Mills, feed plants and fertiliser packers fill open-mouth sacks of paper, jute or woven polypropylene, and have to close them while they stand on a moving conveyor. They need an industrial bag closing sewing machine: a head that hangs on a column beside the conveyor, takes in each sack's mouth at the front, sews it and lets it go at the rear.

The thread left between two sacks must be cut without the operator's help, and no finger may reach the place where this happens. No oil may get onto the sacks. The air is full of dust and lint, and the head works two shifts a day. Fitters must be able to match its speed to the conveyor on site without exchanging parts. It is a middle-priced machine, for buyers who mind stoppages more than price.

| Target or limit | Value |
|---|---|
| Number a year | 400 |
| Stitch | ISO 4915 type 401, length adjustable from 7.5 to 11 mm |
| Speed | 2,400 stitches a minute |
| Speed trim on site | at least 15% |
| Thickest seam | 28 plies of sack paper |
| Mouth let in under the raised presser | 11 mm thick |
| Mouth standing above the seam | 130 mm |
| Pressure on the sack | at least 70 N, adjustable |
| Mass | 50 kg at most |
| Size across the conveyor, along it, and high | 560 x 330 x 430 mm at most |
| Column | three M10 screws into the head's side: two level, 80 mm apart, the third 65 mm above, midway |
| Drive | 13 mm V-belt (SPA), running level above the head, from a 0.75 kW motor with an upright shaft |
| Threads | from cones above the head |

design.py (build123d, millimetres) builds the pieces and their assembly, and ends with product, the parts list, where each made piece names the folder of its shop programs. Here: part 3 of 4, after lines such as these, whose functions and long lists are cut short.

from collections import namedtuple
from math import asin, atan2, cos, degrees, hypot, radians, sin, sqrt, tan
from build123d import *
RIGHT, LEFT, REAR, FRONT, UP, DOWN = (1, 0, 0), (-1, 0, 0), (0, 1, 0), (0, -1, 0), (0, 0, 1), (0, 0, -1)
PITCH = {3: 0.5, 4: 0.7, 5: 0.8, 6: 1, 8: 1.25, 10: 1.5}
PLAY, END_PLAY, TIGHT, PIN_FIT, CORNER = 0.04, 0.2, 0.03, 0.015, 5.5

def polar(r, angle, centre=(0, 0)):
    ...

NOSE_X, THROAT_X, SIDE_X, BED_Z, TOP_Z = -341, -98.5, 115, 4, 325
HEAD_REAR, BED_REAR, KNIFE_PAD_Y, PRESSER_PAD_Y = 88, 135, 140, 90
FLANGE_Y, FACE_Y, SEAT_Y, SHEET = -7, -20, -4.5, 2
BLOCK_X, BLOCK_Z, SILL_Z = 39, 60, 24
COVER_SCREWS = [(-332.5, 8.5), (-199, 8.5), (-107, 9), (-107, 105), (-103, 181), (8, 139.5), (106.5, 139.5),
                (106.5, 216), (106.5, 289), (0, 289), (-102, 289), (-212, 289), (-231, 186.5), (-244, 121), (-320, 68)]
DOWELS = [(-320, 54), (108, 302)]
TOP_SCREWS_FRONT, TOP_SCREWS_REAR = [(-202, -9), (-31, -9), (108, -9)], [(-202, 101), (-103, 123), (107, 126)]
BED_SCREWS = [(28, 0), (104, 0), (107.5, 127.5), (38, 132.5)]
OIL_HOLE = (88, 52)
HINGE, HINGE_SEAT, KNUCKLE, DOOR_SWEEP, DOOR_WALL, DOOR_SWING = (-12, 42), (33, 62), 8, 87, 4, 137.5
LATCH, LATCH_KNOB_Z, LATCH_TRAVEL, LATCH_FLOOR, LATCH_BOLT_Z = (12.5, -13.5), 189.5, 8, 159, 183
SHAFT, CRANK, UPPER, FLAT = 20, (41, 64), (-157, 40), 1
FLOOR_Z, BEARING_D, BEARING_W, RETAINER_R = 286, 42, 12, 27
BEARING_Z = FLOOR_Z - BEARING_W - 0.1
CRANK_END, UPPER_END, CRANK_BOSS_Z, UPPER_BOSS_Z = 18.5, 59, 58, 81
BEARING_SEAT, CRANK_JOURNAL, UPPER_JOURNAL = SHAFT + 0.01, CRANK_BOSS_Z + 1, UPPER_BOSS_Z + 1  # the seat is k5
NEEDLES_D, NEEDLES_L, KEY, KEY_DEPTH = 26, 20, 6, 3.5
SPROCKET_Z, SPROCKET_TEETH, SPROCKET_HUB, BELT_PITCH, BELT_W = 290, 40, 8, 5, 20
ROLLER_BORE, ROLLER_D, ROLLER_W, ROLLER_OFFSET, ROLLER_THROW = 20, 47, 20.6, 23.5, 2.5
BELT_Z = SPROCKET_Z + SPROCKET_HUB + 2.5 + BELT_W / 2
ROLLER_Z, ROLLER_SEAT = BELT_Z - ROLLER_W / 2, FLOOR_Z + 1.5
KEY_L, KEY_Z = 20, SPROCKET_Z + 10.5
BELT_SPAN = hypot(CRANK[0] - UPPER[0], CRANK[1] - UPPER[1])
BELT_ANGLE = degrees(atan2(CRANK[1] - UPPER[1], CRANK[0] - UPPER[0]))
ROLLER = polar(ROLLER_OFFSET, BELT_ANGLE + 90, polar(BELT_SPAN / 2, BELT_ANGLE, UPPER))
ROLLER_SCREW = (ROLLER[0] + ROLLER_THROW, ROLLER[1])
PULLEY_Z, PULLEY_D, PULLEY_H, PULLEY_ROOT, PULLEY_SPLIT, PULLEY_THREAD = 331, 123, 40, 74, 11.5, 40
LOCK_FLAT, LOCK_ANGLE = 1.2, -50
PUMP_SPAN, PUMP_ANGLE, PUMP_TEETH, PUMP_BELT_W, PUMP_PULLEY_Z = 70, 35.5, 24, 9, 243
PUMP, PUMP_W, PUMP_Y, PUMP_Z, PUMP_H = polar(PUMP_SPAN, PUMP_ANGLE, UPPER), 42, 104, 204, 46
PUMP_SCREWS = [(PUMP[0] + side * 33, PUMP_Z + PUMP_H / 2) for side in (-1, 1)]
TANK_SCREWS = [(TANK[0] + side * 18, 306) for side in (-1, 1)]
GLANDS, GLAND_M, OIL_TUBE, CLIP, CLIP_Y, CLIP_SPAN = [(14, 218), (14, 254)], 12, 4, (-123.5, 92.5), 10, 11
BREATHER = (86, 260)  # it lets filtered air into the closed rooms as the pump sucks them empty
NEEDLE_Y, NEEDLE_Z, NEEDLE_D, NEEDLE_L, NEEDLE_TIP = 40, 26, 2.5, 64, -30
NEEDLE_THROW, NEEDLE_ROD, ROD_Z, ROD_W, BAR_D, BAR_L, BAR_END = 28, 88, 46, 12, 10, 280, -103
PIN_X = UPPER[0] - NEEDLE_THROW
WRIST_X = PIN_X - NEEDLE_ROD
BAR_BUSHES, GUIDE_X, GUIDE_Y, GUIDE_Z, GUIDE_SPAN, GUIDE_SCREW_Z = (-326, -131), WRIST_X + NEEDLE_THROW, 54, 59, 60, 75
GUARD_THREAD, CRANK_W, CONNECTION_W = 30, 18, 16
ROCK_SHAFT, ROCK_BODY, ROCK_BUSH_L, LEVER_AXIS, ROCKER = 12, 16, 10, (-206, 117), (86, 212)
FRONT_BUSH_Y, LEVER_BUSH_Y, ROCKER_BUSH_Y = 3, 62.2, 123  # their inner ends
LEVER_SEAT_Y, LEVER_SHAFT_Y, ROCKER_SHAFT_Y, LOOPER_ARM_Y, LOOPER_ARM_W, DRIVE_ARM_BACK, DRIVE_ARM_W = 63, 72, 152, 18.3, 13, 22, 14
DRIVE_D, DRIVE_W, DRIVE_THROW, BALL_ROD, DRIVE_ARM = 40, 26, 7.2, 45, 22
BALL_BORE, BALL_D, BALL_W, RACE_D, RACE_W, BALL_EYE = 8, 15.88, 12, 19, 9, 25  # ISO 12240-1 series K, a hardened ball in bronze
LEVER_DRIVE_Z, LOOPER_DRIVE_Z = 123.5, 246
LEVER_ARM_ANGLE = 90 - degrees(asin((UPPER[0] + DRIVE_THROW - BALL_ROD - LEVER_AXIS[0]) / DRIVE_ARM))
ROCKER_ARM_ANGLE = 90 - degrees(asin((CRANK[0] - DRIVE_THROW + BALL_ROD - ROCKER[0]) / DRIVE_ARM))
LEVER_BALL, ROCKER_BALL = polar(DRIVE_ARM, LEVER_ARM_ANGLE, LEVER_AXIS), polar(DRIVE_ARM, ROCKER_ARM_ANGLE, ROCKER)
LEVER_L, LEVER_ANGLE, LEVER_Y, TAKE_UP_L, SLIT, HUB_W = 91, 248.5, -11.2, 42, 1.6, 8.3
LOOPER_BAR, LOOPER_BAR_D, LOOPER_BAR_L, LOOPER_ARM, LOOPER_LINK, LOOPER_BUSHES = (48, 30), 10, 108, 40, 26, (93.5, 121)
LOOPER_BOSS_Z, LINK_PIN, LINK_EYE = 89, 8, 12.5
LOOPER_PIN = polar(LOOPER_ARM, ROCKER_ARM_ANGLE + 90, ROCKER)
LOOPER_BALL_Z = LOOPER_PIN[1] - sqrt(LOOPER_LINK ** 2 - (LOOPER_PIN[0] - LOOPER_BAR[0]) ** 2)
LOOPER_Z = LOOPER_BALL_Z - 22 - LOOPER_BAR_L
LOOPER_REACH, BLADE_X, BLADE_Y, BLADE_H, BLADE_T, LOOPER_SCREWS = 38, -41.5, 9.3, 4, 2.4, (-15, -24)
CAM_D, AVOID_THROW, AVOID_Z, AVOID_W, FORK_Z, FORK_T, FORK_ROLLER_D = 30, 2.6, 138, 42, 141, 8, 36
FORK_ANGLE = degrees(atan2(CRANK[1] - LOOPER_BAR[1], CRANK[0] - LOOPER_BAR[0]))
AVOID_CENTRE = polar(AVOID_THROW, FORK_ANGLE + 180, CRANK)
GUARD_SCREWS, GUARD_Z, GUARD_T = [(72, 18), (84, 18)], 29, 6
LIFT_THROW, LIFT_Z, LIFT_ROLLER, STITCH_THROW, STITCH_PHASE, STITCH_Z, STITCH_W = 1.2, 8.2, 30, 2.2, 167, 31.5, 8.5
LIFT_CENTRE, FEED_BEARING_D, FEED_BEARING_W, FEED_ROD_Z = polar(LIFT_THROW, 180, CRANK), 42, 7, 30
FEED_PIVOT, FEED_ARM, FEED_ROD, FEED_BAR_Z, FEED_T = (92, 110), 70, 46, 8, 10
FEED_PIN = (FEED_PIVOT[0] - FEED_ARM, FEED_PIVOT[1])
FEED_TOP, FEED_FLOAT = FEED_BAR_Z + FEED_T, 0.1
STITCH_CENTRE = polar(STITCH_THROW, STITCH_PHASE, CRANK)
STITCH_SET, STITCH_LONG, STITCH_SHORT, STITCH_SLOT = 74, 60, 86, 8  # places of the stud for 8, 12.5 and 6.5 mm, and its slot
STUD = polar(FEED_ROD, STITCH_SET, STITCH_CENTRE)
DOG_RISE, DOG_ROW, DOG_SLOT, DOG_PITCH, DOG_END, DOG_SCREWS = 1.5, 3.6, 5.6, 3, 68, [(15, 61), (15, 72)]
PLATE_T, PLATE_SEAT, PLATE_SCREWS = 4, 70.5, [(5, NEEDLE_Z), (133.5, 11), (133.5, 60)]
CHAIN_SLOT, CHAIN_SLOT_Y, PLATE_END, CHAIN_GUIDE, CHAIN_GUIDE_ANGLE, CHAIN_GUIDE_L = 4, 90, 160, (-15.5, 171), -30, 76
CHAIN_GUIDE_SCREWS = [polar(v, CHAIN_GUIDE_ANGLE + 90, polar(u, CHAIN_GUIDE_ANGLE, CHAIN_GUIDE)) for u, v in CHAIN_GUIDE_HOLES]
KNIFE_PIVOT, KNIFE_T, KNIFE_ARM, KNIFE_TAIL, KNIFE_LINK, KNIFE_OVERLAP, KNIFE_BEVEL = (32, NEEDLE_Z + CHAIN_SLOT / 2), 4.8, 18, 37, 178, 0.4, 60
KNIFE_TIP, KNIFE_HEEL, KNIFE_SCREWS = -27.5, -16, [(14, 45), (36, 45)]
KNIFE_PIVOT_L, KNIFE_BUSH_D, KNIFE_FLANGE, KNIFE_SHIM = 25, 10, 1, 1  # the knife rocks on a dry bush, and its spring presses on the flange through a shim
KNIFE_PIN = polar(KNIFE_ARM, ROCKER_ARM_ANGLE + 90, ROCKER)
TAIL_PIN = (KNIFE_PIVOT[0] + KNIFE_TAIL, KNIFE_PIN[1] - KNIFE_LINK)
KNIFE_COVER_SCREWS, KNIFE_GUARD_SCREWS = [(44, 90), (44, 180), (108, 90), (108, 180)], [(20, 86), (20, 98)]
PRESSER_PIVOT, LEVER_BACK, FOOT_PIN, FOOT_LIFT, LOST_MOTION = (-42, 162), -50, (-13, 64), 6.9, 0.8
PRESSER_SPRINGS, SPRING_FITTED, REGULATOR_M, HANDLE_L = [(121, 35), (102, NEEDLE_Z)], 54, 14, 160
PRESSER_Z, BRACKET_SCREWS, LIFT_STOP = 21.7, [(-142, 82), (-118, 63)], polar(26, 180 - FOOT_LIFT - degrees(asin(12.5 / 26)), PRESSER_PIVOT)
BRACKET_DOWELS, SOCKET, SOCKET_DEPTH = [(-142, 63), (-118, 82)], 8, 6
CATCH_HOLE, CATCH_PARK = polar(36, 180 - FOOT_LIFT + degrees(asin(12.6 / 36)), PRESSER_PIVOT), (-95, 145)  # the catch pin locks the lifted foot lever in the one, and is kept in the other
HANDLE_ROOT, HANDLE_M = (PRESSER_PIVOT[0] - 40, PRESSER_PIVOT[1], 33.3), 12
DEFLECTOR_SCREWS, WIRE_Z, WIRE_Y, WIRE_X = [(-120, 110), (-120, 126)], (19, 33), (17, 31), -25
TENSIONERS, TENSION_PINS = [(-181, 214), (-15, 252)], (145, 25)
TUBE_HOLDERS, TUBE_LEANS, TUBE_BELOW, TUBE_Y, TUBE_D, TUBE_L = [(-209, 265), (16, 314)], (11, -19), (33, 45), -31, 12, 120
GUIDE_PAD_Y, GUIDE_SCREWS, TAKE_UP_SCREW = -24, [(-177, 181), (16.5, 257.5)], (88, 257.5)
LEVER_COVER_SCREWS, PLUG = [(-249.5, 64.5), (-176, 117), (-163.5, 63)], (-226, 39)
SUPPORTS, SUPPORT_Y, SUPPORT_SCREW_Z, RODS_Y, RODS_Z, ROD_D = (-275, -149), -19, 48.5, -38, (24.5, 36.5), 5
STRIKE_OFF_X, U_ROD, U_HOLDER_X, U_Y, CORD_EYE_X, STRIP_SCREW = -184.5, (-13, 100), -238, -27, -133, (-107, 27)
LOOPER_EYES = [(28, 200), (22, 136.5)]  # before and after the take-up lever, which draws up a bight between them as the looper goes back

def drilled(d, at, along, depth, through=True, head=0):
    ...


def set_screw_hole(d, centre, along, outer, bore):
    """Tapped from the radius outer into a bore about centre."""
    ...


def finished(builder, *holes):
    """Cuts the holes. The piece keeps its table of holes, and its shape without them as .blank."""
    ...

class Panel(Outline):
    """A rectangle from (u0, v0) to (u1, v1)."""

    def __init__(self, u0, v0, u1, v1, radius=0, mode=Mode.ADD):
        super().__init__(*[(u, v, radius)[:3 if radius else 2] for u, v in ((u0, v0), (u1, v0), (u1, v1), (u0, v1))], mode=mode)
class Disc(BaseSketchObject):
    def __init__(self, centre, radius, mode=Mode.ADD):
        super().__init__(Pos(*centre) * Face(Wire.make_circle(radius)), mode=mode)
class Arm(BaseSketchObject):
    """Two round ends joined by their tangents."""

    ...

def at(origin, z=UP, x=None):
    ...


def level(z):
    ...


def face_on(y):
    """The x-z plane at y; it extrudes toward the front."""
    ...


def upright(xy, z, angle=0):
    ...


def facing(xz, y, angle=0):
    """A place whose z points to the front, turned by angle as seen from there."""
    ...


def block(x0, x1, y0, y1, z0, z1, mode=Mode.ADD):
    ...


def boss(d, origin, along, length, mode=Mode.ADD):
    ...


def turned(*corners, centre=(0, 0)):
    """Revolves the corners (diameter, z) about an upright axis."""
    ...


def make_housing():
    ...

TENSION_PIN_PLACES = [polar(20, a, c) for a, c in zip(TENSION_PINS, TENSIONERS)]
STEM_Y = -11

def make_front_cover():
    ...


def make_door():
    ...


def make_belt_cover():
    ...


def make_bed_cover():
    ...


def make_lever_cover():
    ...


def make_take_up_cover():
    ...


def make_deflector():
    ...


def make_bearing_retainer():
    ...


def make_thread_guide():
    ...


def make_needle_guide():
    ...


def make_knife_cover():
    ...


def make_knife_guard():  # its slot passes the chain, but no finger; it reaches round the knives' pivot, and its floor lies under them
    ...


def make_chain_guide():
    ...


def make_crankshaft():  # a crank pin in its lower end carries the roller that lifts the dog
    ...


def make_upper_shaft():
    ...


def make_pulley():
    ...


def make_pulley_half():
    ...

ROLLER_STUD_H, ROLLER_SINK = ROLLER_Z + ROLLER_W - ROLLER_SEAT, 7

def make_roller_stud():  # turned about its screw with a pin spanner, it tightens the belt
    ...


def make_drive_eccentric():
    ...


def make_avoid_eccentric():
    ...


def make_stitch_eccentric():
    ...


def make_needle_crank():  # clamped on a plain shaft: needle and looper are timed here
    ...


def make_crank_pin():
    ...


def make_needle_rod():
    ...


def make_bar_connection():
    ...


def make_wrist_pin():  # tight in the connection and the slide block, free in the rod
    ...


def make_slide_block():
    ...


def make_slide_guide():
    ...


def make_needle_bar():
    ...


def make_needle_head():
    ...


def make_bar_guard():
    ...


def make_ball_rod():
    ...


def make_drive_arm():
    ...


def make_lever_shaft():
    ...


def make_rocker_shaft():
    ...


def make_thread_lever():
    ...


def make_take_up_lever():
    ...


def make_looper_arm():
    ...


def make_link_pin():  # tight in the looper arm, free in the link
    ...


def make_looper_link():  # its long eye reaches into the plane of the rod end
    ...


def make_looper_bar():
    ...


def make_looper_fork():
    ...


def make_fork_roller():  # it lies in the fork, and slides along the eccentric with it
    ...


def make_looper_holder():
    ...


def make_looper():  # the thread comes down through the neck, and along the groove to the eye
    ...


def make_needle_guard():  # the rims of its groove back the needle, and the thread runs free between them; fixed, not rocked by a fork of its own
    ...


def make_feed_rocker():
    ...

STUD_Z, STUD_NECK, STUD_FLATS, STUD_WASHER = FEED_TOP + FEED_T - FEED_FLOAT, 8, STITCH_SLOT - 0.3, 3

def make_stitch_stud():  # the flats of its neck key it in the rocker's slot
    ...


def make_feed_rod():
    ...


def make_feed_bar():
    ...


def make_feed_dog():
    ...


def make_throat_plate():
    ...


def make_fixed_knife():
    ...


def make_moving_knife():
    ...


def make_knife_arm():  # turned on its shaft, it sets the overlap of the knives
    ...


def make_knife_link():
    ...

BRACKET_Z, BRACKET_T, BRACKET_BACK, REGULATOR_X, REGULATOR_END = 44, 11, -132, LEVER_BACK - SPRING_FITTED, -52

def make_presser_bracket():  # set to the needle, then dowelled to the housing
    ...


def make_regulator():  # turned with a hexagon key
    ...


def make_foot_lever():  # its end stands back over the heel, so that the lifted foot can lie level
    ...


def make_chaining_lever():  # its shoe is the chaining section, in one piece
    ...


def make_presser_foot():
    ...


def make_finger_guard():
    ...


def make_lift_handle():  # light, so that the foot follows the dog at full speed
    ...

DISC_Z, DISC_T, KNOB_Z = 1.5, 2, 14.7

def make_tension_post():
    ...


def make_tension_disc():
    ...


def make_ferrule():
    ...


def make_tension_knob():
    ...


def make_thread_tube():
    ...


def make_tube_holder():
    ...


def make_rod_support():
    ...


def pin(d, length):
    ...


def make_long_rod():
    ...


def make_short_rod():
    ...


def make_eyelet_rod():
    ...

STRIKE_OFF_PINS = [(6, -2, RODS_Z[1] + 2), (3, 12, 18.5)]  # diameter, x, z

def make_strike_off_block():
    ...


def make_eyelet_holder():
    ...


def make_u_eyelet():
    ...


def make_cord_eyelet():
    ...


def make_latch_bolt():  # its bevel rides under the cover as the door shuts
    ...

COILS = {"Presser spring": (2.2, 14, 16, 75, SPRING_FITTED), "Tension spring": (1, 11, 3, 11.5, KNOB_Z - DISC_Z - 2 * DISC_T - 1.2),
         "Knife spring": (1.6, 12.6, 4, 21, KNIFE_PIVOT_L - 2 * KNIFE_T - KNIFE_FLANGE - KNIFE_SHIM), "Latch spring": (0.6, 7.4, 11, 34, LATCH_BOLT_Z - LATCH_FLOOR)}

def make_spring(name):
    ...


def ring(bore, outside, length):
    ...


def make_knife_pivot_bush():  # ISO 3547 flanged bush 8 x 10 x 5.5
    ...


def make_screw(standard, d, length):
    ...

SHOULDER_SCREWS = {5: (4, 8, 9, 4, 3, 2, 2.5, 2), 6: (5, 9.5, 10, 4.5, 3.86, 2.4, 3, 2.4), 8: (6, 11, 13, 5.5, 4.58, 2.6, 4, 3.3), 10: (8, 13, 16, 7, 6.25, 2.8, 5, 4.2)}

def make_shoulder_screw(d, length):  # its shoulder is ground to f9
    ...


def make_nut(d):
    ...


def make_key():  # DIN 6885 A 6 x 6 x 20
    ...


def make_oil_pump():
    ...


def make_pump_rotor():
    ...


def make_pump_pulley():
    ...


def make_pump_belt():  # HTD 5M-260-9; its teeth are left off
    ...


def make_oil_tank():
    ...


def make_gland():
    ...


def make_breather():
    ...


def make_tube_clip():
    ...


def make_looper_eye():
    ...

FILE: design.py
def make_clip(groove, outside, thickness, mouth):
    with BuildPart() as p:
        add(ring(groove, outside, thickness))
        block(0, outside, -mouth / 2, mouth / 2, 0, thickness, mode=Mode.SUBTRACT)
    return p.part


def make_circlip():  # DIN 471, for a 20 mm shaft
    with BuildPart() as p:
        with BuildSketch() as flat:
            Disc((0, 0.52), 11.58)
            for side in (-1, 1):
                Panel(1.8 * side, -5.7, 5.8 * side, -19.2)
            Circle(13.5, mode=Mode.INTERSECT)
            Circle(9.5, mode=Mode.SUBTRACT)
            Panel(-1.8, 0, 1.8, -18, mode=Mode.SUBTRACT)
            fillet(flat.vertices(), 0.39)
            with Locations((-3.8, -10.85), (3.8, -10.85)):
                Circle(1, mode=Mode.SUBTRACT)
        extrude(amount=1.2)
    return p.part


SPROCKET_R = SPROCKET_TEETH * BELT_PITCH / radians(360)


def toothed_wheel(teeth, belt):
    """An HTD 5M wheel between flanges, above its hub."""
    tips, start, end = 2 * (teeth * BELT_PITCH / radians(360) - 0.57), SPROCKET_HUB + 1.5, SPROCKET_HUB + belt + 3.5
    turned((0, start - 1.5), (tips + 7.5, start - 1.5), (tips + 7.5, start), (tips, start), (tips, end), (tips + 7.5, end), (tips + 7.5, end + 1.5), (0, end + 1.5))
    with BuildSketch(level(start)) as gaps:
        with PolarLocations(tips / 2 - 0.6, teeth):
            Circle(1.55)
    extrude(gaps.sketch, end - start, mode=Mode.SUBTRACT)


def make_sprocket():
    with BuildPart() as p:
        toothed_wheel(SPROCKET_TEETH, BELT_W)
        boss(40, (0, 0, 0), UP, SPROCKET_HUB)
        block(-KEY / 2, KEY / 2, -12.8, 0, 0, 40, mode=Mode.SUBTRACT)
        return finished(p, drilled(SHAFT, (0, 0, 0), UP, 40), set_screw_hole(6, (0, 0, SPROCKET_HUB / 2), REAR, 20, SHAFT + 2 * (KEY - KEY_DEPTH)))


def make_belt():  # HTD 5M-610-20 round both sprockets and the roller; its teeth are left off
    half = BELT_SPAN / 2
    slope = degrees(asin((SPROCKET_R + 1.17 + ROLLER_D / 2) / hypot(half, ROLLER_OFFSET)) - atan2(ROLLER_OFFSET, half))
    with BuildPart() as p:
        with BuildSketch():
            for off, mode in ((1.17, Mode.ADD), (-0.57, Mode.SUBTRACT)):
                r, q = SPROCKET_R + off, ROLLER_D / 2 + 1.17 - off
                with BuildLine():
                    Line((0, -r), (-half, -r))
                    wrap = ThreePointArc((-half, -r), (-half - r, 0), polar(r, 90 - slope, (-half, 0)))
                    run = Line(wrap @ 1, polar(q, 270 - slope, (0, ROLLER_OFFSET)))
                    RadiusArc(run @ 1, (0, ROLLER_OFFSET - q), -q)
                    mirror(about=Plane.YZ)
                make_face(mode=mode)
        extrude(amount=BELT_W / 2, both=True)
    return p.part


def make_ball(d, width, bore):
    with BuildPart() as p:
        Sphere(d / 2)
        Box(d, width, d, mode=Mode.INTERSECT)
        Cylinder(bore / 2, width, rotation=(90, 0, 0), mode=Mode.SUBTRACT)
    return p.part


def make_ball_race():  # GE8-PB
    with BuildPart() as p:
        Cylinder(RACE_D / 2, RACE_W)
        Sphere(BALL_D / 2 + 0.03, mode=Mode.SUBTRACT)
    return p.part


def make_rod_end():
    with BuildPart() as p:
        Cylinder(10, 6.75, rotation=(90, 0, 0))
        turned((0, -36), (4.6, -36), (6, -35), (6, -14), (6.7, -11), (6.7, -8), (0, -8))
        Sphere(6.38, mode=Mode.SUBTRACT)
    return p.part


def make_needle():  # size 250; its eye and its long groove face the front
    with BuildPart() as p:
        turned((0, 0), (3.5, 0), (3.5, 16), (NEEDLE_D, 19), (NEEDLE_D, NEEDLE_L - 4), (0.2, NEEDLE_L), (0, NEEDLE_L))
        with BuildSketch(face_on(2)):
            Arm((0, NEEDLE_L - 5.6), 0.5, (0, NEEDLE_L - 4), 0.5)
        extrude(amount=4, mode=Mode.SUBTRACT)
        block(-0.4, 0.4, -2, 0.7 - NEEDLE_D / 2, 20, NEEDLE_L - 5.6, mode=Mode.SUBTRACT)
    return p.part


def make_plug(d, length, head, bead=0):
    tip = [(0, -length - 3), (d - 1, -length - 3), (bead, -length - 0.6), (bead, -length), (d, -length)] if bead else [(0, -length), (d - 1, -length), (d, 0.5 - length)]
    with BuildPart() as p:
        turned(*tip, (d, 0), (head, 0), (head, 0.8), (0.6 * head, 2), (0, 2.4))
    return p.part


def make_catch_pin():  # its spring ball, drawn as a bead, snaps out under the bracket
    d = 8 - PLAY
    with BuildPart() as p:
        turned((0, -22), (6.5, -22), (d, -21), (d, -13.5), (8.8, -12.5), (d, -11.5), (d, 0), (12, 0), (12, 5), (0, 5))
    return p.part


def make_ball_knob():  # DIN 319 C32
    with BuildPart() as p:
        with Locations((0, 0, 13)):
            Sphere(16)
        split(bisect_by=Plane.XY)
        boss(8, (0, 0, 0), UP, 15.5, mode=Mode.SUBTRACT)
    return p.part


# ---------------------------------------------------------------- assembly

def set_screws(part, length, *places, sunk=0):
    """Places of the screws in the set screw holes of a piece, tips on the shaft or sunk to its flat."""
    return [place * at(Vector(h.at) + Vector(h.along) * (h.head + sunk - length), tuple(-Vector(h.along))) for place in places for h in part.holes if h.kind == "set"]


def from_rear(xz, y):
    return at((xz[0], y, xz[1]), REAR)


if __name__ == "__main__":
    housing, front_cover, pulley, pulley_half, sprocket = make_housing(), make_front_cover(), make_pulley(), make_pulley_half(), make_sprocket()
    drive_eccentric, avoid_eccentric, stitch_eccentric, pump_pulley = make_drive_eccentric(), make_avoid_eccentric(), make_stitch_eccentric(), make_pump_pulley()
    needle_crank, connection, needle_bar, needle_head, bar_guard = make_needle_crank(), make_bar_connection(), make_needle_bar(), make_needle_head(), make_bar_guard()
    fork, holder, knife_arm, stud = make_looper_fork(), make_looper_holder(), make_knife_arm(), make_stitch_stud()
    drive_arm, looper_arm, thread_lever, take_up_lever = make_drive_arm(), make_looper_arm(), make_thread_lever(), make_take_up_lever()
    bracket, regulator, foot_lever, handle, post, knob = make_presser_bracket(), make_regulator(), make_foot_lever(), make_lift_handle(), make_tension_post(), make_tension_knob()
    tube_holder, support, strike_off, eyelet_holder, disc = make_tube_holder(), make_rod_support(), make_strike_off_block(), make_eyelet_holder(), make_tension_disc()

    HERE, SHAFTS = Location(), (CRANK, UPPER)
    along_bar = lambda x: at((x, NEEDLE_Y, NEEDLE_Z), RIGHT, DOWN)
    sprockets = [upright(c, SPROCKET_Z) for c in SHAFTS]
    drives = [upright(UPPER, LEVER_DRIVE_Z), upright(CRANK, LOOPER_DRIVE_Z) * Rot(Y=180)]
    balls = [(LEVER_BALL, UPPER[1]), (ROCKER_BALL, CRANK[1])]
    drive_arms = [facing(LEVER_AXIS, UPPER[1] + DRIVE_ARM_BACK, LEVER_ARM_ANGLE), facing(ROCKER, CRANK[1] + DRIVE_ARM_BACK, ROCKER_ARM_ANGLE)]
    levers = [facing(LEVER_AXIS, LEVER_Y, LEVER_ANGLE), facing(ROCKER, LEVER_Y, 185)]
    crank_place, wrist, head_place = upright(UPPER, UPPER_END, 180), at((WRIST_X - CONNECTION_W / 2, NEEDLE_Y, NEEDLE_Z), RIGHT, UP), along_bar(BAR_END + 6)
    looper_arm_place, knife_arm_place = facing(ROCKER, LOOPER_ARM_Y, ROCKER_ARM_ANGLE), facing(ROCKER, KNIFE_PAD_Y + 10.2, ROCKER_ARM_ANGLE + 90)
    looper_place, fork_place, looper_ball = upright(LOOPER_BAR, LOOPER_Z), upright(LOOPER_BAR, FORK_Z, FORK_ANGLE), (LOOPER_BAR[0], LOOPER_BALL_Z)
    half_place, pump_drive = upright(CRANK, PULLEY_Z + PULLEY_SPLIT, LOCK_ANGLE), upright(UPPER, PUMP_PULLEY_Z)
    tensioners = [facing(c, FACE_Y) for c in TENSIONERS]
    tubes = [Pos(x, TUBE_Y, z) * Rot(Y=-lean) for (x, z), lean in zip(TUBE_HOLDERS, TUBE_LEANS)]
    regulators = [at((REGULATOR_X, *c), RIGHT) for c in PRESSER_SPRINGS]
    handle_place = at(HANDLE_ROOT, LEFT)
    shear_y = KNIFE_PAD_Y + KNIFE_T
    shim_y = shear_y + KNIFE_T + KNIFE_FLANGE

    SCREWS = {  # standard, diameter, length, places
        "Cover screw": ("ISO7045", 6, 16, [facing(c, SEAT_Y) for c in COVER_SCREWS]),
        "Belt cover screw": ("ISO1580", 5, 10, [upright(c, TOP_Z + SHEET) for c in TOP_SCREWS_FRONT + TOP_SCREWS_REAR]),
        "Bed cover screw": ("ISO10642", 5, 12, [at((*c, 0), DOWN) for c in BED_SCREWS]),
        "Plate screw": ("ISO10642", 5, 12, [at((0, *c), LEFT) for c in PLATE_SCREWS]),
        "Small cover screw": ("ISO1580", 4, 8, [facing(c, FACE_Y - SHEET) for c in [*LEVER_COVER_SCREWS, TAKE_UP_SCREW]] + [facing(STRIP_SCREW, FLANGE_Y - 1.5)]),
        "Knife cover screw": ("ISO1580", 4, 8, [from_rear(c, BED_REAR + 1.5) for c in KNIFE_COVER_SCREWS + KNIFE_GUARD_SCREWS]),
        "Guide screw": ("ISO1580", 5, 10, [facing(GUIDE_SCREWS[0], GUIDE_PAD_Y - 1.5), facing(GUIDE_SCREWS[1], FACE_Y - SHEET - 1.5)]),
        "Support screw": ("ISO1580", 4, 12, [facing((x, SUPPORT_SCREW_Z), SUPPORT_Y - 5) for x in SUPPORTS]),
        "Deflector screw": ("ISO1580", 5, 10, [from_rear(c, PRESSER_PAD_Y + SHEET) for c in DEFLECTOR_SCREWS]),
        "Latch screw": ("ISO1580", 4, 12, [facing((LATCH[0], LATCH_KNOB_Z), LATCH[1] - 8)]),
        "Retainer screw": ("ISO7045", 4, 8, [upright(polar(RETAINER_R, a, c), FLOOR_Z + SHEET) for c in SHAFTS for a in (90, 210, 330)]),
        "Roller screw": ("ISO4762", 6, 35, [upright(ROLLER_SCREW, ROLLER_SEAT + ROLLER_STUD_H - ROLLER_SINK)]),
        "Pump screw": ("ISO4762", 6, 14, [facing(c, PUMP_Y - 5) for c in PUMP_SCREWS]),
        "Tank screw": ("ISO4762", 6, 14, [from_rear(c, KNIFE_PAD_Y + 4) for c in TANK_SCREWS]),
        "Clip screw": ("ISO7045", 4, 12, [facing(CLIP, CLIP_Y - OIL_TUBE - 1)]),
        "Chain guide screw": ("ISO4762", 5, 12, [upright(c, BRACKET_Z + BRACKET_T + SHEET) for c in CHAIN_GUIDE_SCREWS]),
        "Stud screw": ("ISO4762", 5, 12, [at((*STUD, FEED_TOP + FEED_FLOAT - STUD_WASHER), DOWN)]),
        "Arm screw": ("ISO4762", 6, 16, [place * drive_arm.screw for place in drive_arms] + [looper_arm_place * looper_arm.screw]),
        "Slide guide screw": ("ISO4762", 6, 40, [facing((GUIDE_X + s * GUIDE_SPAN / 2, GUIDE_SCREW_Z), 2 * NEEDLE_Y - GUIDE_Y) for s in (-1, 1)]),
        "Ball screw": ("ISO4762", BALL_BORE, 25, [facing(c, y - BALL_W / 2) for c, y in balls]),
        "Rod end screw": ("ISO4762", 6, 16, [from_rear(looper_ball, LOOPER_BAR[1] + 4.5)]),
        "Pinch screw": ("ISO4762", 4, 12, [levers[0] * thread_lever.screw, levers[1] * take_up_lever.screw]),
        "Looper screw": ("ISO4762", 4, 12, [looper_place * at((x, 0, -5), DOWN) for x in LOOPER_SCREWS]),
        "Guard screw": ("ISO4762", 5, 16, [at((*c, GUARD_Z - GUARD_T), DOWN) for c in GUARD_SCREWS]),
        "Dog screw": ("ISO7045", 4, 16, [at((*c, FEED_BAR_Z), DOWN) for c in DOG_SCREWS]),
        "Knife screw": ("ISO10642", 4, 12, [from_rear(c, shear_y) for c in KNIFE_SCREWS]),
        "Bracket screw": ("ISO4762", 6, 16, [from_rear(c, 99) for c in BRACKET_SCREWS]),
        "Plug screw": ("ISO4026", 8, 8, [facing(OIL_HOLE, FACE_Y + 1)]),
        "Pulley screw": ("ISO4026", 8, 8, [set_screws(pulley, 8, upright(CRANK, PULLEY_Z), sunk=sunk)[k] for k, sunk in enumerate((FLAT, 0))]),
        "Pump pulley screw": ("ISO4026", 5, 6, set_screws(pump_pulley, 6, pump_drive, sunk=FLAT)),
        "Pulley lock screw": ("ISO4026", 8, 10, set_screws(pulley_half, 10, half_place, sunk=LOCK_FLAT)),
        "Sprocket screw": ("ISO4026", 6, 6, set_screws(sprocket, 6, *sprockets)),
        "Drive eccentric screw": ("ISO4026", 6, 8, set_screws(drive_eccentric, 8, *drives, sunk=FLAT)),
        "Eccentric screw": ("ISO4026", 6, 8, [place for part, z in ((avoid_eccentric, AVOID_Z), (stitch_eccentric, STITCH_Z))
                                              for place in set_screws(part, 8, upright(CRANK, z), sunk=FLAT)]),
        "Crank screw": ("ISO4762", 6, 30, [crank_place * needle_crank.screw]),
        "Connection screw": ("ISO4762", 5, 16, [wrist * connection.screw]),
        "Needle screw": ("ISO4026", 3, 4, set_screws(needle_head, 4, head_place)),
        "Fork screw": ("ISO4026", 5, 6, set_screws(fork, 6, fork_place, sunk=PLAY / 2)),
        "Holder screw": ("ISO4026", 5, 6, set_screws(holder, 6, looper_place, sunk=PLAY / 2)),
        "Knife arm screw": ("ISO4026", 6, 6, set_screws(knife_arm, 6, knife_arm_place, sunk=PLAY / 2)),
        "Stem screw": ("ISO4026", 5, 6, set_screws(front_cover, 6, HERE, sunk=0.05)[:4]),
        "Tube screw": ("ISO4026", 3, 3, set_screws(tube_holder, 3, *tubes, sunk=0.05)),
        "Rod screw": ("ISO4026", 4, 5, set_screws(support, 5, *[Pos(X=x) for x in SUPPORTS], sunk=0.05)),
        "Strike-off screw": ("ISO4026", 4, 6, set_screws(strike_off, 6, Pos(X=STRIKE_OFF_X), sunk=0.05)),
        "Eyelet rod screw": ("ISO4026", 4, 4, set_screws(front_cover, 4, HERE, sunk=0.05)[4:] + set_screws(eyelet_holder, 4, Pos(X=U_HOLDER_X), sunk=0.05)[:1]),
        "Eyelet screw": ("ISO4026", 3, 6, set_screws(eyelet_holder, 6, Pos(X=U_HOLDER_X), sunk=0.05)[1:]),

        "Door pin": ("ISO7379", 10, 30, [at((BLOCK_X, *HINGE), LEFT)]),
        "Feed pivot": ("ISO7379", 10, 20, [at((*FEED_PIVOT, FEED_TOP + 20), DOWN)]),

        "Feed pin": ("ISO7379", 8, 20, [upright(FEED_PIN, FEED_TOP)]),
        "Knife pivot": ("ISO7379", 8, KNIFE_PIVOT_L, [from_rear(KNIFE_PIVOT, KNIFE_PAD_Y)]),
        "Knife pin": ("ISO7379", 5, 6, [from_rear(c, shear_y - 0.5) for c in (KNIFE_PIN, TAIL_PIN)]),
        "Presser pivot": ("ISO7379", 10, 20, [at((*PRESSER_PIVOT, PRESSER_Z + 20), DOWN)]),
        "Foot pin": ("ISO7379", 6, 30, [upright(FOOT_PIN, 14.7)]),
    }

    def copies_of(part, places):
        return [place * part for place in places]

    def screws(name):
        standard, d, length, places = SCREWS[name]
        return copies_of(make_shoulder_screw(d, length) if standard == "ISO7379" else make_screw(standard, d, length), places)

    assembly = Compound(children=[
        HERE * housing,  # Housing-1
        HERE * front_cover,  # Front cover-1
        HERE * make_door(),  # Door-1
        Pos(Z=TOP_Z) * make_belt_cover(),  # Belt cover-1
        HERE * make_bed_cover(),  # Bed cover-1
        facing((0, 0), FACE_Y) * make_lever_cover(),  # Lever cover-1
        facing((0, 0), FACE_Y) * make_take_up_cover(),  # Take-up cover-1
        facing((0, 0), BED_REAR + 1.5) * make_knife_cover(),  # Knife cover-1
        at((KNIFE_GUARD_SCREWS[0][0], BED_REAR, KNIFE_GUARD_SCREWS[0][1]), REAR, DOWN) * make_knife_guard(),  # Knife guard-1
        upright(CHAIN_GUIDE, BRACKET_Z + BRACKET_T, CHAIN_GUIDE_ANGLE) * make_chain_guide(),  # Chain guide-1
        HERE * make_oil_tank(),  # Oil tank-1
        HERE * make_oil_pump(),  # Oil pump-1
        upright(PUMP, PUMP_PULLEY_Z) * make_pump_rotor(),  # Pump rotor-1
        pump_drive * pump_pulley,  # Pump pulley-1
        upright(UPPER, PUMP_PULLEY_Z + SPROCKET_HUB + 2.5, PUMP_ANGLE) * make_pump_belt(),  # Pump belt-1
        *copies_of(make_gland(), [from_rear(c, BED_REAR) for c in GLANDS]),  # Hose gland
        from_rear(BREATHER, BED_REAR) * make_breather(),  # Breather-1
        facing(CLIP, CLIP_Y) * make_tube_clip(),  # Tube clip-1
        *copies_of(ring(BAR_D - PLAY, 16, 4), [along_bar(BAR_BUSHES[1] + 21), upright(LOOPER_BAR, LOOPER_BOSS_Z)]),  # Bar seal
        *copies_of(ring(ROCK_SHAFT - PLAY, 16, 3), [facing(LEVER_AXIS, FLANGE_Y), facing(ROCKER, FLANGE_Y), facing(ROCKER, KNIFE_PAD_Y - 0.5)]),  # Rock shaft seal
        upright(CRANK, 132) * ring(SHAFT, NEEDLES_D, 4),  # Crankshaft seal-1
        facing((0, 0), PRESSER_PAD_Y + SHEET) * make_deflector(),  # Deflector-1
        *copies_of(pin(6, 16), [facing(c, 9) for c in DOWELS]),  # Cover dowel
        facing(PLUG, FLANGE_Y + 1) * make_plug(20.4, 6, 27, 21.6),  # Front plug-1
        upright((TENSIONERS[1][0], STEM_Y), TOP_Z + SHEET) * make_plug(7, 12, 15),  # Top plug-1
        upright(LATCH, LATCH_BOLT_Z) * make_latch_bolt(),  # Latch bolt-1
        upright(LATCH, LATCH_FLOOR) * make_spring("Latch spring"),  # Latch spring-1
        upright(CRANK, 0) * make_crankshaft(),  # Crankshaft-1
        upright(UPPER, 0) * make_upper_shaft(),  # Upper shaft-1
        *copies_of(ring(SHAFT, 27, BEARING_W), [upright(c, BEARING_Z) for c in SHAFTS]),  # Bearing inner ring
        *copies_of(ring(27.6, BEARING_D, BEARING_W), [upright(c, BEARING_Z) for c in SHAFTS]),  # Bearing outer ring
        *copies_of(make_circlip(), [upright(c, z) for c in SHAFTS for z in (BEARING_Z - 1.25, BEARING_Z + BEARING_W + 0.05)]),  # Circlip
        *copies_of(make_bearing_retainer(), [upright(c, FLOOR_Z) for c in SHAFTS]),  # Bearing retainer
        *copies_of(ring(SHAFT, NEEDLES_D, NEEDLES_L), [upright(CRANK, CRANK_JOURNAL), upright(UPPER, UPPER_JOURNAL)]),  # Main bearing
        *copies_of(make_key(), [at((x, y + KEY_DEPTH - SHAFT / 2, KEY_Z), FRONT, UP) for x, y in SHAFTS]),  # Sprocket key
        *copies_of(sprocket, sprockets),  # Sprocket
        upright(polar(BELT_SPAN / 2, BELT_ANGLE, UPPER), BELT_Z, BELT_ANGLE) * make_belt(),  # Belt-1
        upright(ROLLER, ROLLER_SEAT) * make_roller_stud(),  # Roller stud-1
        upright(ROLLER, ROLLER_Z) * ring(ROLLER_BORE, 28, ROLLER_W),  # Roller inner ring-1
        upright(ROLLER, ROLLER_Z) * ring(28.2, ROLLER_D, ROLLER_W),  # Roller outer ring-1
        upright(CRANK, PULLEY_Z) * pulley,  # Pulley-1
        half_place * pulley_half,  # Pulley half-1
        crank_place * needle_crank,  # Needle crank-1
        *copies_of(make_crank_pin(), [upright((PIN_X, NEEDLE_Y), ROD_Z), upright(LIFT_CENTRE, LIFT_Z + END_PLAY)]),  # Crank pin
        upright((PIN_X, NEEDLE_Y), ROD_Z) * ring(10, 14, 12),  # Needle bearing-1
        upright((PIN_X, NEEDLE_Y), ROD_Z, 180) * make_needle_rod(),  # Needle rod-1
        wrist * connection,  # Bar connection-1
        upright((WRIST_X, NEEDLE_Y), ROD_Z) * make_wrist_pin(),  # Wrist pin-1
        upright((WRIST_X, NEEDLE_Y), GUIDE_Z - 0.6) * make_slide_block(),  # Slide block-1
        upright((GUIDE_X, NEEDLE_Y), GUIDE_Z) * make_slide_guide(),  # Slide guide-1
        *copies_of(ring(BAR_D, 16, 20), [along_bar(x) for x in BAR_BUSHES]),  # Needle bar bush
        along_bar(BAR_END) * needle_bar,  # Needle bar-1
        along_bar(BAR_END) * make_nut(6),  # Needle head nut-1
        head_place * needle_head,  # Needle head-1
        along_bar(NEEDLE_TIP - NEEDLE_L) * make_needle(),  # Needle-1
        at((NOSE_X, NEEDLE_Y, NEEDLE_Z), LEFT) * Rot(Z=90) * bar_guard,  # Bar guard-1
        *copies_of(drive_eccentric, drives),  # Drive eccentric
        *copies_of(make_ball_rod(), [upright(polar(DRIVE_THROW, 0, UPPER), LEVER_BALL[1], 180), upright(polar(DRIVE_THROW, 180, CRANK), ROCKER_BALL[1])]),  # Ball rod
        *copies_of(make_ball_race(), [facing(c, y) for c, y in balls]),  # Ball race
        *copies_of(make_ball(BALL_D, BALL_W, BALL_BORE), [Pos(x, y, z) for (x, z), y in balls]),  # Ball
        *copies_of(drive_arm, drive_arms),  # Drive arm
        *copies_of(ring(ROCK_SHAFT, 16, ROCK_BUSH_L), [from_rear(LEVER_AXIS, LEVER_BUSH_Y), from_rear(ROCKER, ROCKER_BUSH_Y), facing(LEVER_AXIS, FRONT_BUSH_Y), facing(ROCKER, FRONT_BUSH_Y)]),  # Rock shaft bush
        facing(LEVER_AXIS, LEVER_SHAFT_Y, LEVER_ARM_ANGLE) * make_lever_shaft(),  # Lever shaft-1
        levers[0] * thread_lever,  # Thread lever-1
        facing(ROCKER, ROCKER_SHAFT_Y, ROCKER_ARM_ANGLE) * make_rocker_shaft(),  # Rocker shaft-1
        levers[1] * take_up_lever,  # Take-up lever-1
        *copies_of(make_looper_eye(), [facing(c, FLANGE_Y, angle) for c, angle in zip(LOOPER_EYES, (90, 0))]),  # Looper eye
        looper_arm_place * looper_arm,  # Looper arm-1
        from_rear(LOOPER_PIN, LOOPER_ARM_Y) * make_link_pin(),  # Link pin-1
        facing(LOOPER_PIN, 24.5, degrees(atan2(LOOPER_BALL_Z - LOOPER_PIN[1], LOOPER_BAR[0] - LOOPER_PIN[0]))) * make_looper_link(),  # Looper link-1
        upright(LOOPER_BAR, LOOPER_BALL_Z) * make_rod_end(),  # Rod end-1
        upright(LOOPER_BAR, LOOPER_BALL_Z) * make_ball(12.7, 9, 6),  # Rod end ball-1
        upright(LOOPER_BAR, LOOPER_Z + LOOPER_BAR_L) * make_nut(6),  # Rod end nut-1
        *copies_of(ring(LOOPER_BAR_D, 16, 16), [upright(LOOPER_BAR, z) for z in LOOPER_BUSHES]),  # Looper bar bush
        looper_place * make_looper_bar(),  # Looper bar-1
        fork_place * fork,  # Looper fork-1
        upright(AVOID_CENTRE, FORK_Z) * make_fork_roller(),  # Fork roller-1
        upright(CRANK, AVOID_Z) * avoid_eccentric,  # Avoid eccentric-1
        looper_place * holder,  # Looper holder-1
        looper_place * make_looper(),  # Looper-1
        Pos(Z=GUARD_Z - GUARD_T) * make_needle_guard(),  # Needle guard-1
        upright(LIFT_CENTRE, LIFT_Z) * ring(10, 16.4, 9),  # Lift roller inner ring-1
        upright(LIFT_CENTRE, LIFT_Z) * ring(16.8, LIFT_ROLLER, 9),  # Lift roller outer ring-1
        upright(STITCH_CENTRE, STITCH_Z) * ring(CAM_D, 33.4, FEED_BEARING_W),  # Feed bearing inner ring-1
        upright(STITCH_CENTRE, STITCH_Z) * ring(33.8, FEED_BEARING_D, FEED_BEARING_W),  # Feed bearing outer ring-1
        upright(FEED_PIVOT, FEED_TOP + 2.5) * ring(10, 12, 15),  # Feed pivot bush-1
        *copies_of(ring(8, 10, 8), [upright(FEED_PIN, FEED_TOP + 0.5), upright(STUD, FEED_ROD_Z + 1), upright(FEED_PIN, FEED_TOP + 10)]),  # Feed bush
        upright(CRANK, STITCH_Z) * stitch_eccentric,  # Stitch eccentric-1
        upright(STITCH_CENTRE, FEED_ROD_Z, STITCH_SET) * make_feed_rod(),  # Feed rod-1
        upright(FEED_PIVOT, FEED_TOP + FEED_FLOAT) * make_feed_rocker(),  # Feed rocker-1
        upright(STUD, STUD_Z, STITCH_SET) * stud,  # Stitch stud-1
        upright(STUD, STUD_Z + 12.42) * make_clip(6, 12, 0.7, 5),  # Stud clip-1
        upright(STUD, FEED_TOP + FEED_FLOAT - STUD_WASHER) * ring(5.3, 13, STUD_WASHER),  # Stud washer-1
        Pos(Z=FEED_BAR_Z) * make_feed_bar(),  # Feed bar-1
        HERE * make_feed_dog(),  # Feed dog-1
        Plane.YZ.location * make_throat_plate(),  # Throat plate-1
        facing(KNIFE_PIVOT, shear_y) * make_fixed_knife(),  # Fixed knife-1
        facing(KNIFE_PIVOT, shear_y + KNIFE_T) * make_moving_knife(),  # Moving knife-1
        from_rear(KNIFE_PIVOT, shear_y + KNIFE_T) * make_knife_pivot_bush(),  # Knife pivot bush-1
        from_rear(KNIFE_PIVOT, shim_y) * ring(8, 14, KNIFE_SHIM),  # Knife shim-1
        from_rear(KNIFE_PIVOT, shim_y + KNIFE_SHIM) * make_spring("Knife spring"),  # Knife spring-1
        knife_arm_place * knife_arm,  # Knife arm-1
        *copies_of(ring(5, 7, 5), [from_rear(c, shear_y) for c in (KNIFE_PIN, TAIL_PIN)]),  # Knife bush
        facing(KNIFE_PIN, shear_y - 0.5, 270) * make_knife_link(),  # Knife link-1
        *copies_of(make_nut(4), [facing(c, shear_y - 4.5) for c in (KNIFE_PIN, TAIL_PIN)]),  # Knife pin nut
        HERE * bracket,  # Presser bracket-1
        *copies_of(pin(6, 16), [facing(c, PRESSER_PAD_Y + 8) for c in BRACKET_DOWELS]),  # Bracket dowel
        upright(LIFT_STOP, BRACKET_Z - 13) * pin(8, 24),  # Lift stop-1
        upright(CATCH_PARK, BRACKET_Z + BRACKET_T) * make_catch_pin(),  # Catch pin-1
        *copies_of(regulator, regulators),  # Regulator
        *copies_of(make_spring("Presser spring"), regulators),  # Presser spring
        HERE * foot_lever,  # Foot lever-1
        Pos(Z=PRESSER_Z + 0.3) * make_chaining_lever(),  # Chaining lever-1
        HERE * make_presser_foot(),  # Presser foot-1
        *copies_of(make_finger_guard(), [Pos(Z=z) for z in WIRE_Z]),  # Finger guard
        handle_place * handle,  # Lift handle-1

        handle_place * Pos(Z=HANDLE_L) * make_ball_knob(),  # Ball knob-1
        *copies_of(post, tensioners),  # Tension post
        *copies_of(disc, [t * side for t in tensioners for side in (Pos(Z=DISC_Z), Pos(Z=DISC_Z + 2 * DISC_T) * Rot(X=180))]),  # Tension disc
        *copies_of(make_ferrule(), [t * Pos(Z=DISC_Z + 2 * DISC_T) for t in tensioners]),  # Ferrule

        *copies_of(make_spring("Tension spring"), [t * Pos(Z=KNOB_Z - COILS["Tension spring"][4]) for t in tensioners]),  # Tension spring
        *copies_of(knob, [t * Pos(Z=KNOB_Z) for t in tensioners]),  # Tension knob
        *copies_of(pin(4, 20), [facing(c, FACE_Y + 8) for c in TENSION_PIN_PLACES]),  # Tension pin
        *copies_of(tube_holder, tubes),  # Tube holder
        *copies_of(make_thread_tube(), [t * Pos(Z=-below) for t, below in zip(tubes, TUBE_BELOW)]),  # Thread tube
        *copies_of(make_thread_guide(), [facing(GUIDE_SCREWS[0], GUIDE_PAD_Y, 180), facing(GUIDE_SCREWS[1], FACE_Y - SHEET, -56) * Pos(X=8)]),  # Thread guide
        facing(STRIP_SCREW, FLANGE_Y) * make_needle_guide(),  # Needle guide-1
        *copies_of(support, [Pos(X=x) for x in SUPPORTS]),  # Rod support
        at((SUPPORTS[0] - 6, RODS_Y, RODS_Z[0]), RIGHT) * make_long_rod(),  # Long rod-1
        at((STRIKE_OFF_X - 104.5, RODS_Y, RODS_Z[1]), RIGHT) * make_short_rod(),  # Short rod-1
        Pos(X=STRIKE_OFF_X) * strike_off,  # Strike-off block-1
        facing((STRIKE_OFF_X + STRIKE_OFF_PINS[0][1], STRIKE_OFF_PINS[0][2]), -23) * pin(6, 24),  # Strike-off pin-1
        facing((STRIKE_OFF_X + STRIKE_OFF_PINS[1][1], STRIKE_OFF_PINS[1][2]), -31) * pin(3, 20),  # Thread pin-1
        facing((CORD_EYE_X, RODS_Z[1]), RODS_Y) * make_cord_eyelet(),  # Cord eyelet-1
        at((U_HOLDER_X - 53, *U_ROD), RIGHT) * make_eyelet_rod(),  # Eyelet rod-1
        Pos(X=U_HOLDER_X) * eyelet_holder,  # Eyelet holder-1
        facing((0, U_ROD[1]), U_Y) * make_u_eyelet(),  # U-eyelet-1
        *screws("Cover screw"),  # Cover screw
        *screws("Belt cover screw"),  # Belt cover screw
        *screws("Bed cover screw"),  # Bed cover screw
        *screws("Plate screw"),  # Plate screw
        *screws("Small cover screw"),  # Small cover screw
        *screws("Knife cover screw"),  # Knife cover screw
        *screws("Guide screw"),  # Guide screw
        *screws("Support screw"),  # Support screw
        *screws("Deflector screw"),  # Deflector screw
        *screws("Latch screw"),  # Latch screw
        *screws("Retainer screw"),  # Retainer screw
        *screws("Roller screw"),  # Roller screw
        *screws("Pump screw"),  # Pump screw
        *screws("Pump pulley screw"),  # Pump pulley screw
        *screws("Tank screw"),  # Tank screw
        *screws("Clip screw"),  # Clip screw
        *screws("Chain guide screw"),  # Chain guide screw
        *screws("Stud screw"),  # Stud screw
        *screws("Arm screw"),  # Arm screw
        *screws("Slide guide screw"),  # Slide guide screw
        *screws("Ball screw"),  # Ball screw
        *screws("Rod end screw"),  # Rod end screw
        *screws("Pinch screw"),  # Pinch screw
        *screws("Looper screw"),  # Looper screw
        *screws("Guard screw"),  # Guard screw
        *screws("Dog screw"),  # Dog screw
        *screws("Knife screw"),  # Knife screw
        *screws("Bracket screw"),  # Bracket screw
        *screws("Plug screw"),  # Plug screw
        *screws("Pulley screw"),  # Pulley screw
        *screws("Pulley lock screw"),  # Pulley lock screw
        *screws("Sprocket screw"),  # Sprocket screw
        *screws("Drive eccentric screw"),  # Drive eccentric screw
        *screws("Eccentric screw"),  # Eccentric screw
        *screws("Crank screw"),  # Crank screw
        *screws("Connection screw"),  # Connection screw
        *screws("Needle screw"),  # Needle screw
        *screws("Fork screw"),  # Fork screw
        *screws("Holder screw"),  # Holder screw
        *screws("Knife arm screw"),  # Knife arm screw
        *screws("Stem screw"),  # Stem screw
        *screws("Tube screw"),  # Tube screw
        *screws("Rod screw"),  # Rod screw
        *screws("Strike-off screw"),  # Strike-off screw
        *screws("Eyelet rod screw"),  # Eyelet rod screw
        *screws("Eyelet screw"),  # Eyelet screw
        *screws("Door pin"),  # Door pin
        *screws("Feed pivot"),  # Feed pivot
        *screws("Feed pin"),  # Feed pin
        *screws("Knife pivot"),  # Knife pivot
        *screws("Knife pin"),  # Knife pin
        *screws("Presser pivot"),  # Presser pivot
        *screws("Foot pin"),  # Foot pin
    ])

    def threads(part, d):
        return [{"male": h.kind == "male", "d": h.d, "pitch": h.pitch, "from": h.at, "to": Vector(h.at) + Vector(h.along) * h.depth}
                for h in part.holes if h.kind in ("male", "tap") and h.d in d]

    def made(material, finish, *names, **more):
        return {n: {"folder": n.lower().replace(" ", "_").replace("-", "_"), "material": material, "finish": finish, **more} for n in names}

    def bought(what, material, finish, *names, **more):
        return {n: {"bought": what, "material": material, "finish": finish, **more} for n in names}

    def male(d, start, end):
        return [{"male": True, "d": d, "pitch": PITCH[d], "from": [0, 0, start], "to": [0, 0, end]}]

    def screw_entry(standard, d, length, _):
        if standard == "ISO7379":
            m, reach, *_, neck_l, _, _ = SHOULDER_SCREWS[d]
            return {"bought": f"shoulder screw {d} x {length}, M{m}, {'ISO 7379, ' * (d > 5)}12.9", "material": "alloy steel 12.9", "finish": BLACK, "threads": male(m, -neck_l, -reach)}
        if standard == "ISO1580":
            return {"bought": f"slotted pan head screw M{d} x {length}, ISO 1580", "material": "steel", "finish": BLACK, "threads": male(d, 0, -length)}
        return {"bought": f"{standard} M{d}x{length}", "finish": BLACK}

    LOCKED = ["Ball screw", "Rod end screw", "Pinch screw", "Looper screw", "Dog screw", "Pulley screw", "Sprocket screw", "Drive eccentric screw", "Eccentric screw", "Crank screw",
              "Connection screw", "Arm screw", "Fork screw", "Holder screw", "Knife arm screw", "Retainer screw", "Roller screw", "Slide guide screw", "Guard screw", "Knife screw",
              "Bracket screw", "Latch screw", "Door pin", "Feed pivot", "Feed pin", "Knife pivot", "Presser pivot", "Foot pin", "Plug screw", "Pump screw", "Pump pulley screw",
              "Tank screw", "Clip screw", "Chain guide screw", "Looper eye"]  # these go in with medium thread lock
    PAINT, BLACK, BRIGHT, BRONZE = "#e9e8e3 paint", "blackened steel", "steel", "phosphor bronze"
    TURNING, C45, CASE, GROUND = "free-cutting steel 11SMnPb30", "steel C45", "case-hardening steel 16MnCr5", "hardened shaft steel"
    pieces = {
        **made("cast iron", PAINT, "Housing", threads=threads(housing, [GUARD_THREAD, GLAND_M, 10])), **made("aluminium A356", PAINT, "Front cover", "Door"),
        **made("steel DC01", PAINT, "Belt cover", "Bed cover", "Take-up cover", "Knife cover", "Deflector", "Lever cover"),
        **made("steel DC01", "chrome", "Thread guide"), **made("steel DC01", BLACK, "Needle guide", "Bearing retainer", "Knife guard", "Chain guide"),
        **made(GROUND, BRIGHT, "Looper bar"), **made(GROUND, BRIGHT, "Needle bar", threads=threads(needle_bar, [6])),
        **made(C45, BLACK, "Pulley", threads=threads(pulley, [PULLEY_THREAD])), **made(C45, BLACK, "Pulley half", threads=threads(pulley_half, [PULLEY_THREAD])),
        **made("aluminium 6061-T6", "black paint", "Bar guard", threads=threads(bar_guard, [GUARD_THREAD])),
        **made(CASE, BRIGHT, "Crankshaft", "Upper shaft", "Drive eccentric", "Avoid eccentric", "Stitch eccentric", "Crank pin", "Wrist pin", "Link pin", "Lever shaft", "Rocker shaft"),
        **made(C45, BLACK, "Needle crank", "Bar connection", "Slide guide", "Drive arm", "Thread lever", "Take-up lever", "Looper arm", "Looper holder", "Feed rocker", "Feed rod", "Feed bar",
               "Looper fork", "Knife arm", "Knife link", "Chaining lever", "Presser foot", "Tube holder", "Cord eyelet", "Needle guard", "Throat plate"),
        **made(C45, BLACK, "Foot lever", threads=threads(foot_lever, [HANDLE_M])), **made(C45, BLACK, "Presser bracket", threads=threads(bracket, [REGULATOR_M])),
        **made("alloy steel 42CrMo4", BLACK, "Feed dog"), **made("alloy steel 42CrMo4", BRIGHT, "Looper"),
        **made("alloy steel 42CrMo4", BLACK, "Stitch stud", threads=threads(stud, [5])), **made("alloy steel 42CrMo4", BRIGHT, "Needle head", threads=threads(needle_head, [6])),
        **made(BRONZE, BRONZE, "Needle rod", "Slide block", "Ball rod", "Fork roller", "Looper link"), **made("tool steel O1", BRIGHT, "Fixed knife", "Moving knife"),
        **made(TURNING, BLACK, "Roller stud", "Latch bolt", "Eyelet rod"), **made(TURNING, BLACK, "Regulator", threads=threads(regulator, [REGULATOR_M])),
        **made("aluminium 7075-T6", "aluminium", "Lift handle", threads=threads(handle, [8, HANDLE_M])), **made(TURNING, "chrome", "Tension disc", "Ferrule", "Long rod", "Short rod"),
        **made(TURNING, "chrome", "Tension post", threads=threads(post, [5])), **made(TURNING, "chrome", "Tension knob", threads=threads(knob, [5])),
        **made("mild steel S235", BLACK, "Thread tube", "Rod support", "Strike-off block", "Eyelet holder", "Finger guard"), **made("stainless steel 304", "chrome", "U-eyelet"),
        **made("spring steel", BRIGHT, *COILS),
        **bought("BEARING 6004, sealed 2RS", "bearing steel", BRIGHT, "Bearing inner ring", "Bearing outer ring"),
        **bought("sealed double-row ball bearing 3204, 20 x 47 x 20.6", "bearing steel", BRIGHT, "Roller inner ring", "Roller outer ring"),
        **bought("ball bearing 6200-2RS, 10 x 30 x 9, sealed and greased for life", "bearing steel", BRIGHT, "Lift roller inner ring", "Lift roller outer ring"),
        **bought("ball bearing 6806-2RS C3, 30 x 42 x 7, sealed and greased for life", "bearing steel", BRIGHT, "Feed bearing inner ring", "Feed bearing outer ring"),
        **bought("spherical plain bearing GE8-PB, 8 x 19 x 12, hardened ball in a bronze-lined ring with oil groove", "bearing steel", BRIGHT, "Ball race", "Ball"),
        **bought("rod end M6, male, right-hand, bore 6, 6 kN", "zinc steel", "zinc steel", "Rod end", threads=male(6, -36, -14)),
        **bought("rod end M6, male, right-hand, bore 6, 6 kN", "bearing steel", "chrome", "Rod end ball"),
        **bought("needle roller bearing HK 1012", "bearing steel", BRIGHT, "Needle bearing"), **bought("drawn cup needle bearing HK2020-2RS, 20 x 26 x 20, sealed and greased", "bearing steel", BRIGHT, "Main bearing"),
        **bought("parallel key DIN6885 A 6 x 6 x 20, steel C45", C45, BRIGHT, "Sprocket key"),
        **bought("three-section gerotor oil pump, 1 bar, 3000 rpm, with relief valve, check valve, four outlets and pulley", "aluminium 6061", "aluminium", "Oil pump", "Pump rotor"),
        **bought("oil tank 0.5 l, translucent, with filter, vented cap and wall bracket", "PA6", "#d9cfa8 plastic", "Oil tank", grams=280),
        **bought("timing pulley HTD 5M, 24 teeth, 9 mm belt, bore 20", "aluminium 6061", "aluminium", "Pump pulley", threads=[{"male": False, "d": 5, "pitch": 0.8, "from": [0, -16, 4], "to": [0, -10, 4]}]),
        **bought("timing belt round-tooth 5 mm, 9 wide, endless, 260 long, 52 teeth, oil-proof polyurethane", "rubber NBR", "black rubber", "Pump belt", flexible=True),
        **bought("breather plug M12 x 1.5 with a sintered bronze filter", "brass", "brass", "Breather", threads=[{"male": True, "d": GLAND_M, "pitch": 1.5, "from": [0, 0, 0], "to": [0, 0, -8]}]),
        **bought("twin clip for two 4 mm tubes", "steel", "zinc steel", "Tube clip"), "Hose gland": {"bought": "GLAND M12"},
        **bought("screw-in thread guide M4 with a 3 mm ceramic eye", "steel", "chrome", "Looper eye", threads=male(4, 0, -6)),
        **{n: {"bought": f"lip seal {size}, NBR on a steel case", "material": "rubber NBR", "finish": "black rubber"} for n, size in (
            ("Bar seal", "10 x 16 x 4"), ("Rock shaft seal", "12 x 16 x 3"), ("Crankshaft seal", "20 x 26 x 4"))},
        **{n: {"bought": f"wrapped dry bush {size}, ISO 3547, PTFE lined", "material": "steel-backed PTFE and bronze", "finish": "bronze"} for n, size in (
            ("Feed pivot bush", "10 x 12 x 15"), ("Feed bush", "8 x 10 x 8"), ("Knife bush", "5 x 7 x 5"))},
        **bought("flanged composite bush 8 x 10 x 5.5, flange 15, ISO 3547, PTFE lined", "steel-backed PTFE and bronze", "bronze", "Knife pivot bush"),
        **bought("shim ring 8 x 14 x 1, steel, DIN 988", "hardened steel", BRIGHT, "Knife shim"),
        **{n: {"bought": f"sintered bronze bush {size}", "material": "sintered bronze SINT-A50, oil-soaked", "finish": "bronze"} for n, size in (
            ("Needle bar bush", "10 x 16 x 20"), ("Rock shaft bush", "12 x 16 x 10"), ("Looper bar bush", "10 x 16 x 16"))},
        **bought("shaft circlip DIN 471 20 x 1.2, groove 19 x 1.3", "spring steel", BLACK, "Circlip"),
        **bought("timing pulley HTD 5M, 40 teeth, 20 mm belt, bore 20, keyway", "aluminium 6061", "aluminium", "Sprocket",
                 threads=[{"male": False, "d": 6, "pitch": 1, "from": [0, -20, 4], "to": [0, -12.8, 4]}]),
        **bought("timing belt round-tooth 5 mm, 20 wide, endless, 610 long, 122 teeth, high-torque grade", "rubber", "black rubber", "Belt", flexible=True),
        **bought("bag closing needle, size 250, square point", "hardened steel", "chrome", "Needle"),
        **bought("ball knob DIN 319 C32, M8, black", "phenolic plastic", "polished black plastic", "Ball knob", threads=[{"male": False, "d": 8, "pitch": 1.25, "from": [0, 0, 0], "to": [0, 0, 14.5]}]),

        **bought("beaded blanking plug for a 20 mm hole in a 6 mm wall", "rubber NBR", "black rubber", "Front plug"), **bought("blanking plug for a 6.6 mm hole, 12 long", "rubber NBR", "black rubber", "Top plug"),
        **bought("hardened clamping washer 5.3 x 13 x 3", "hardened steel", BLACK, "Stud washer"),
        **bought("detent pin 8 x 22 with a spring ball, and a pull ring on a cord", "steel", "zinc steel", "Catch pin"),
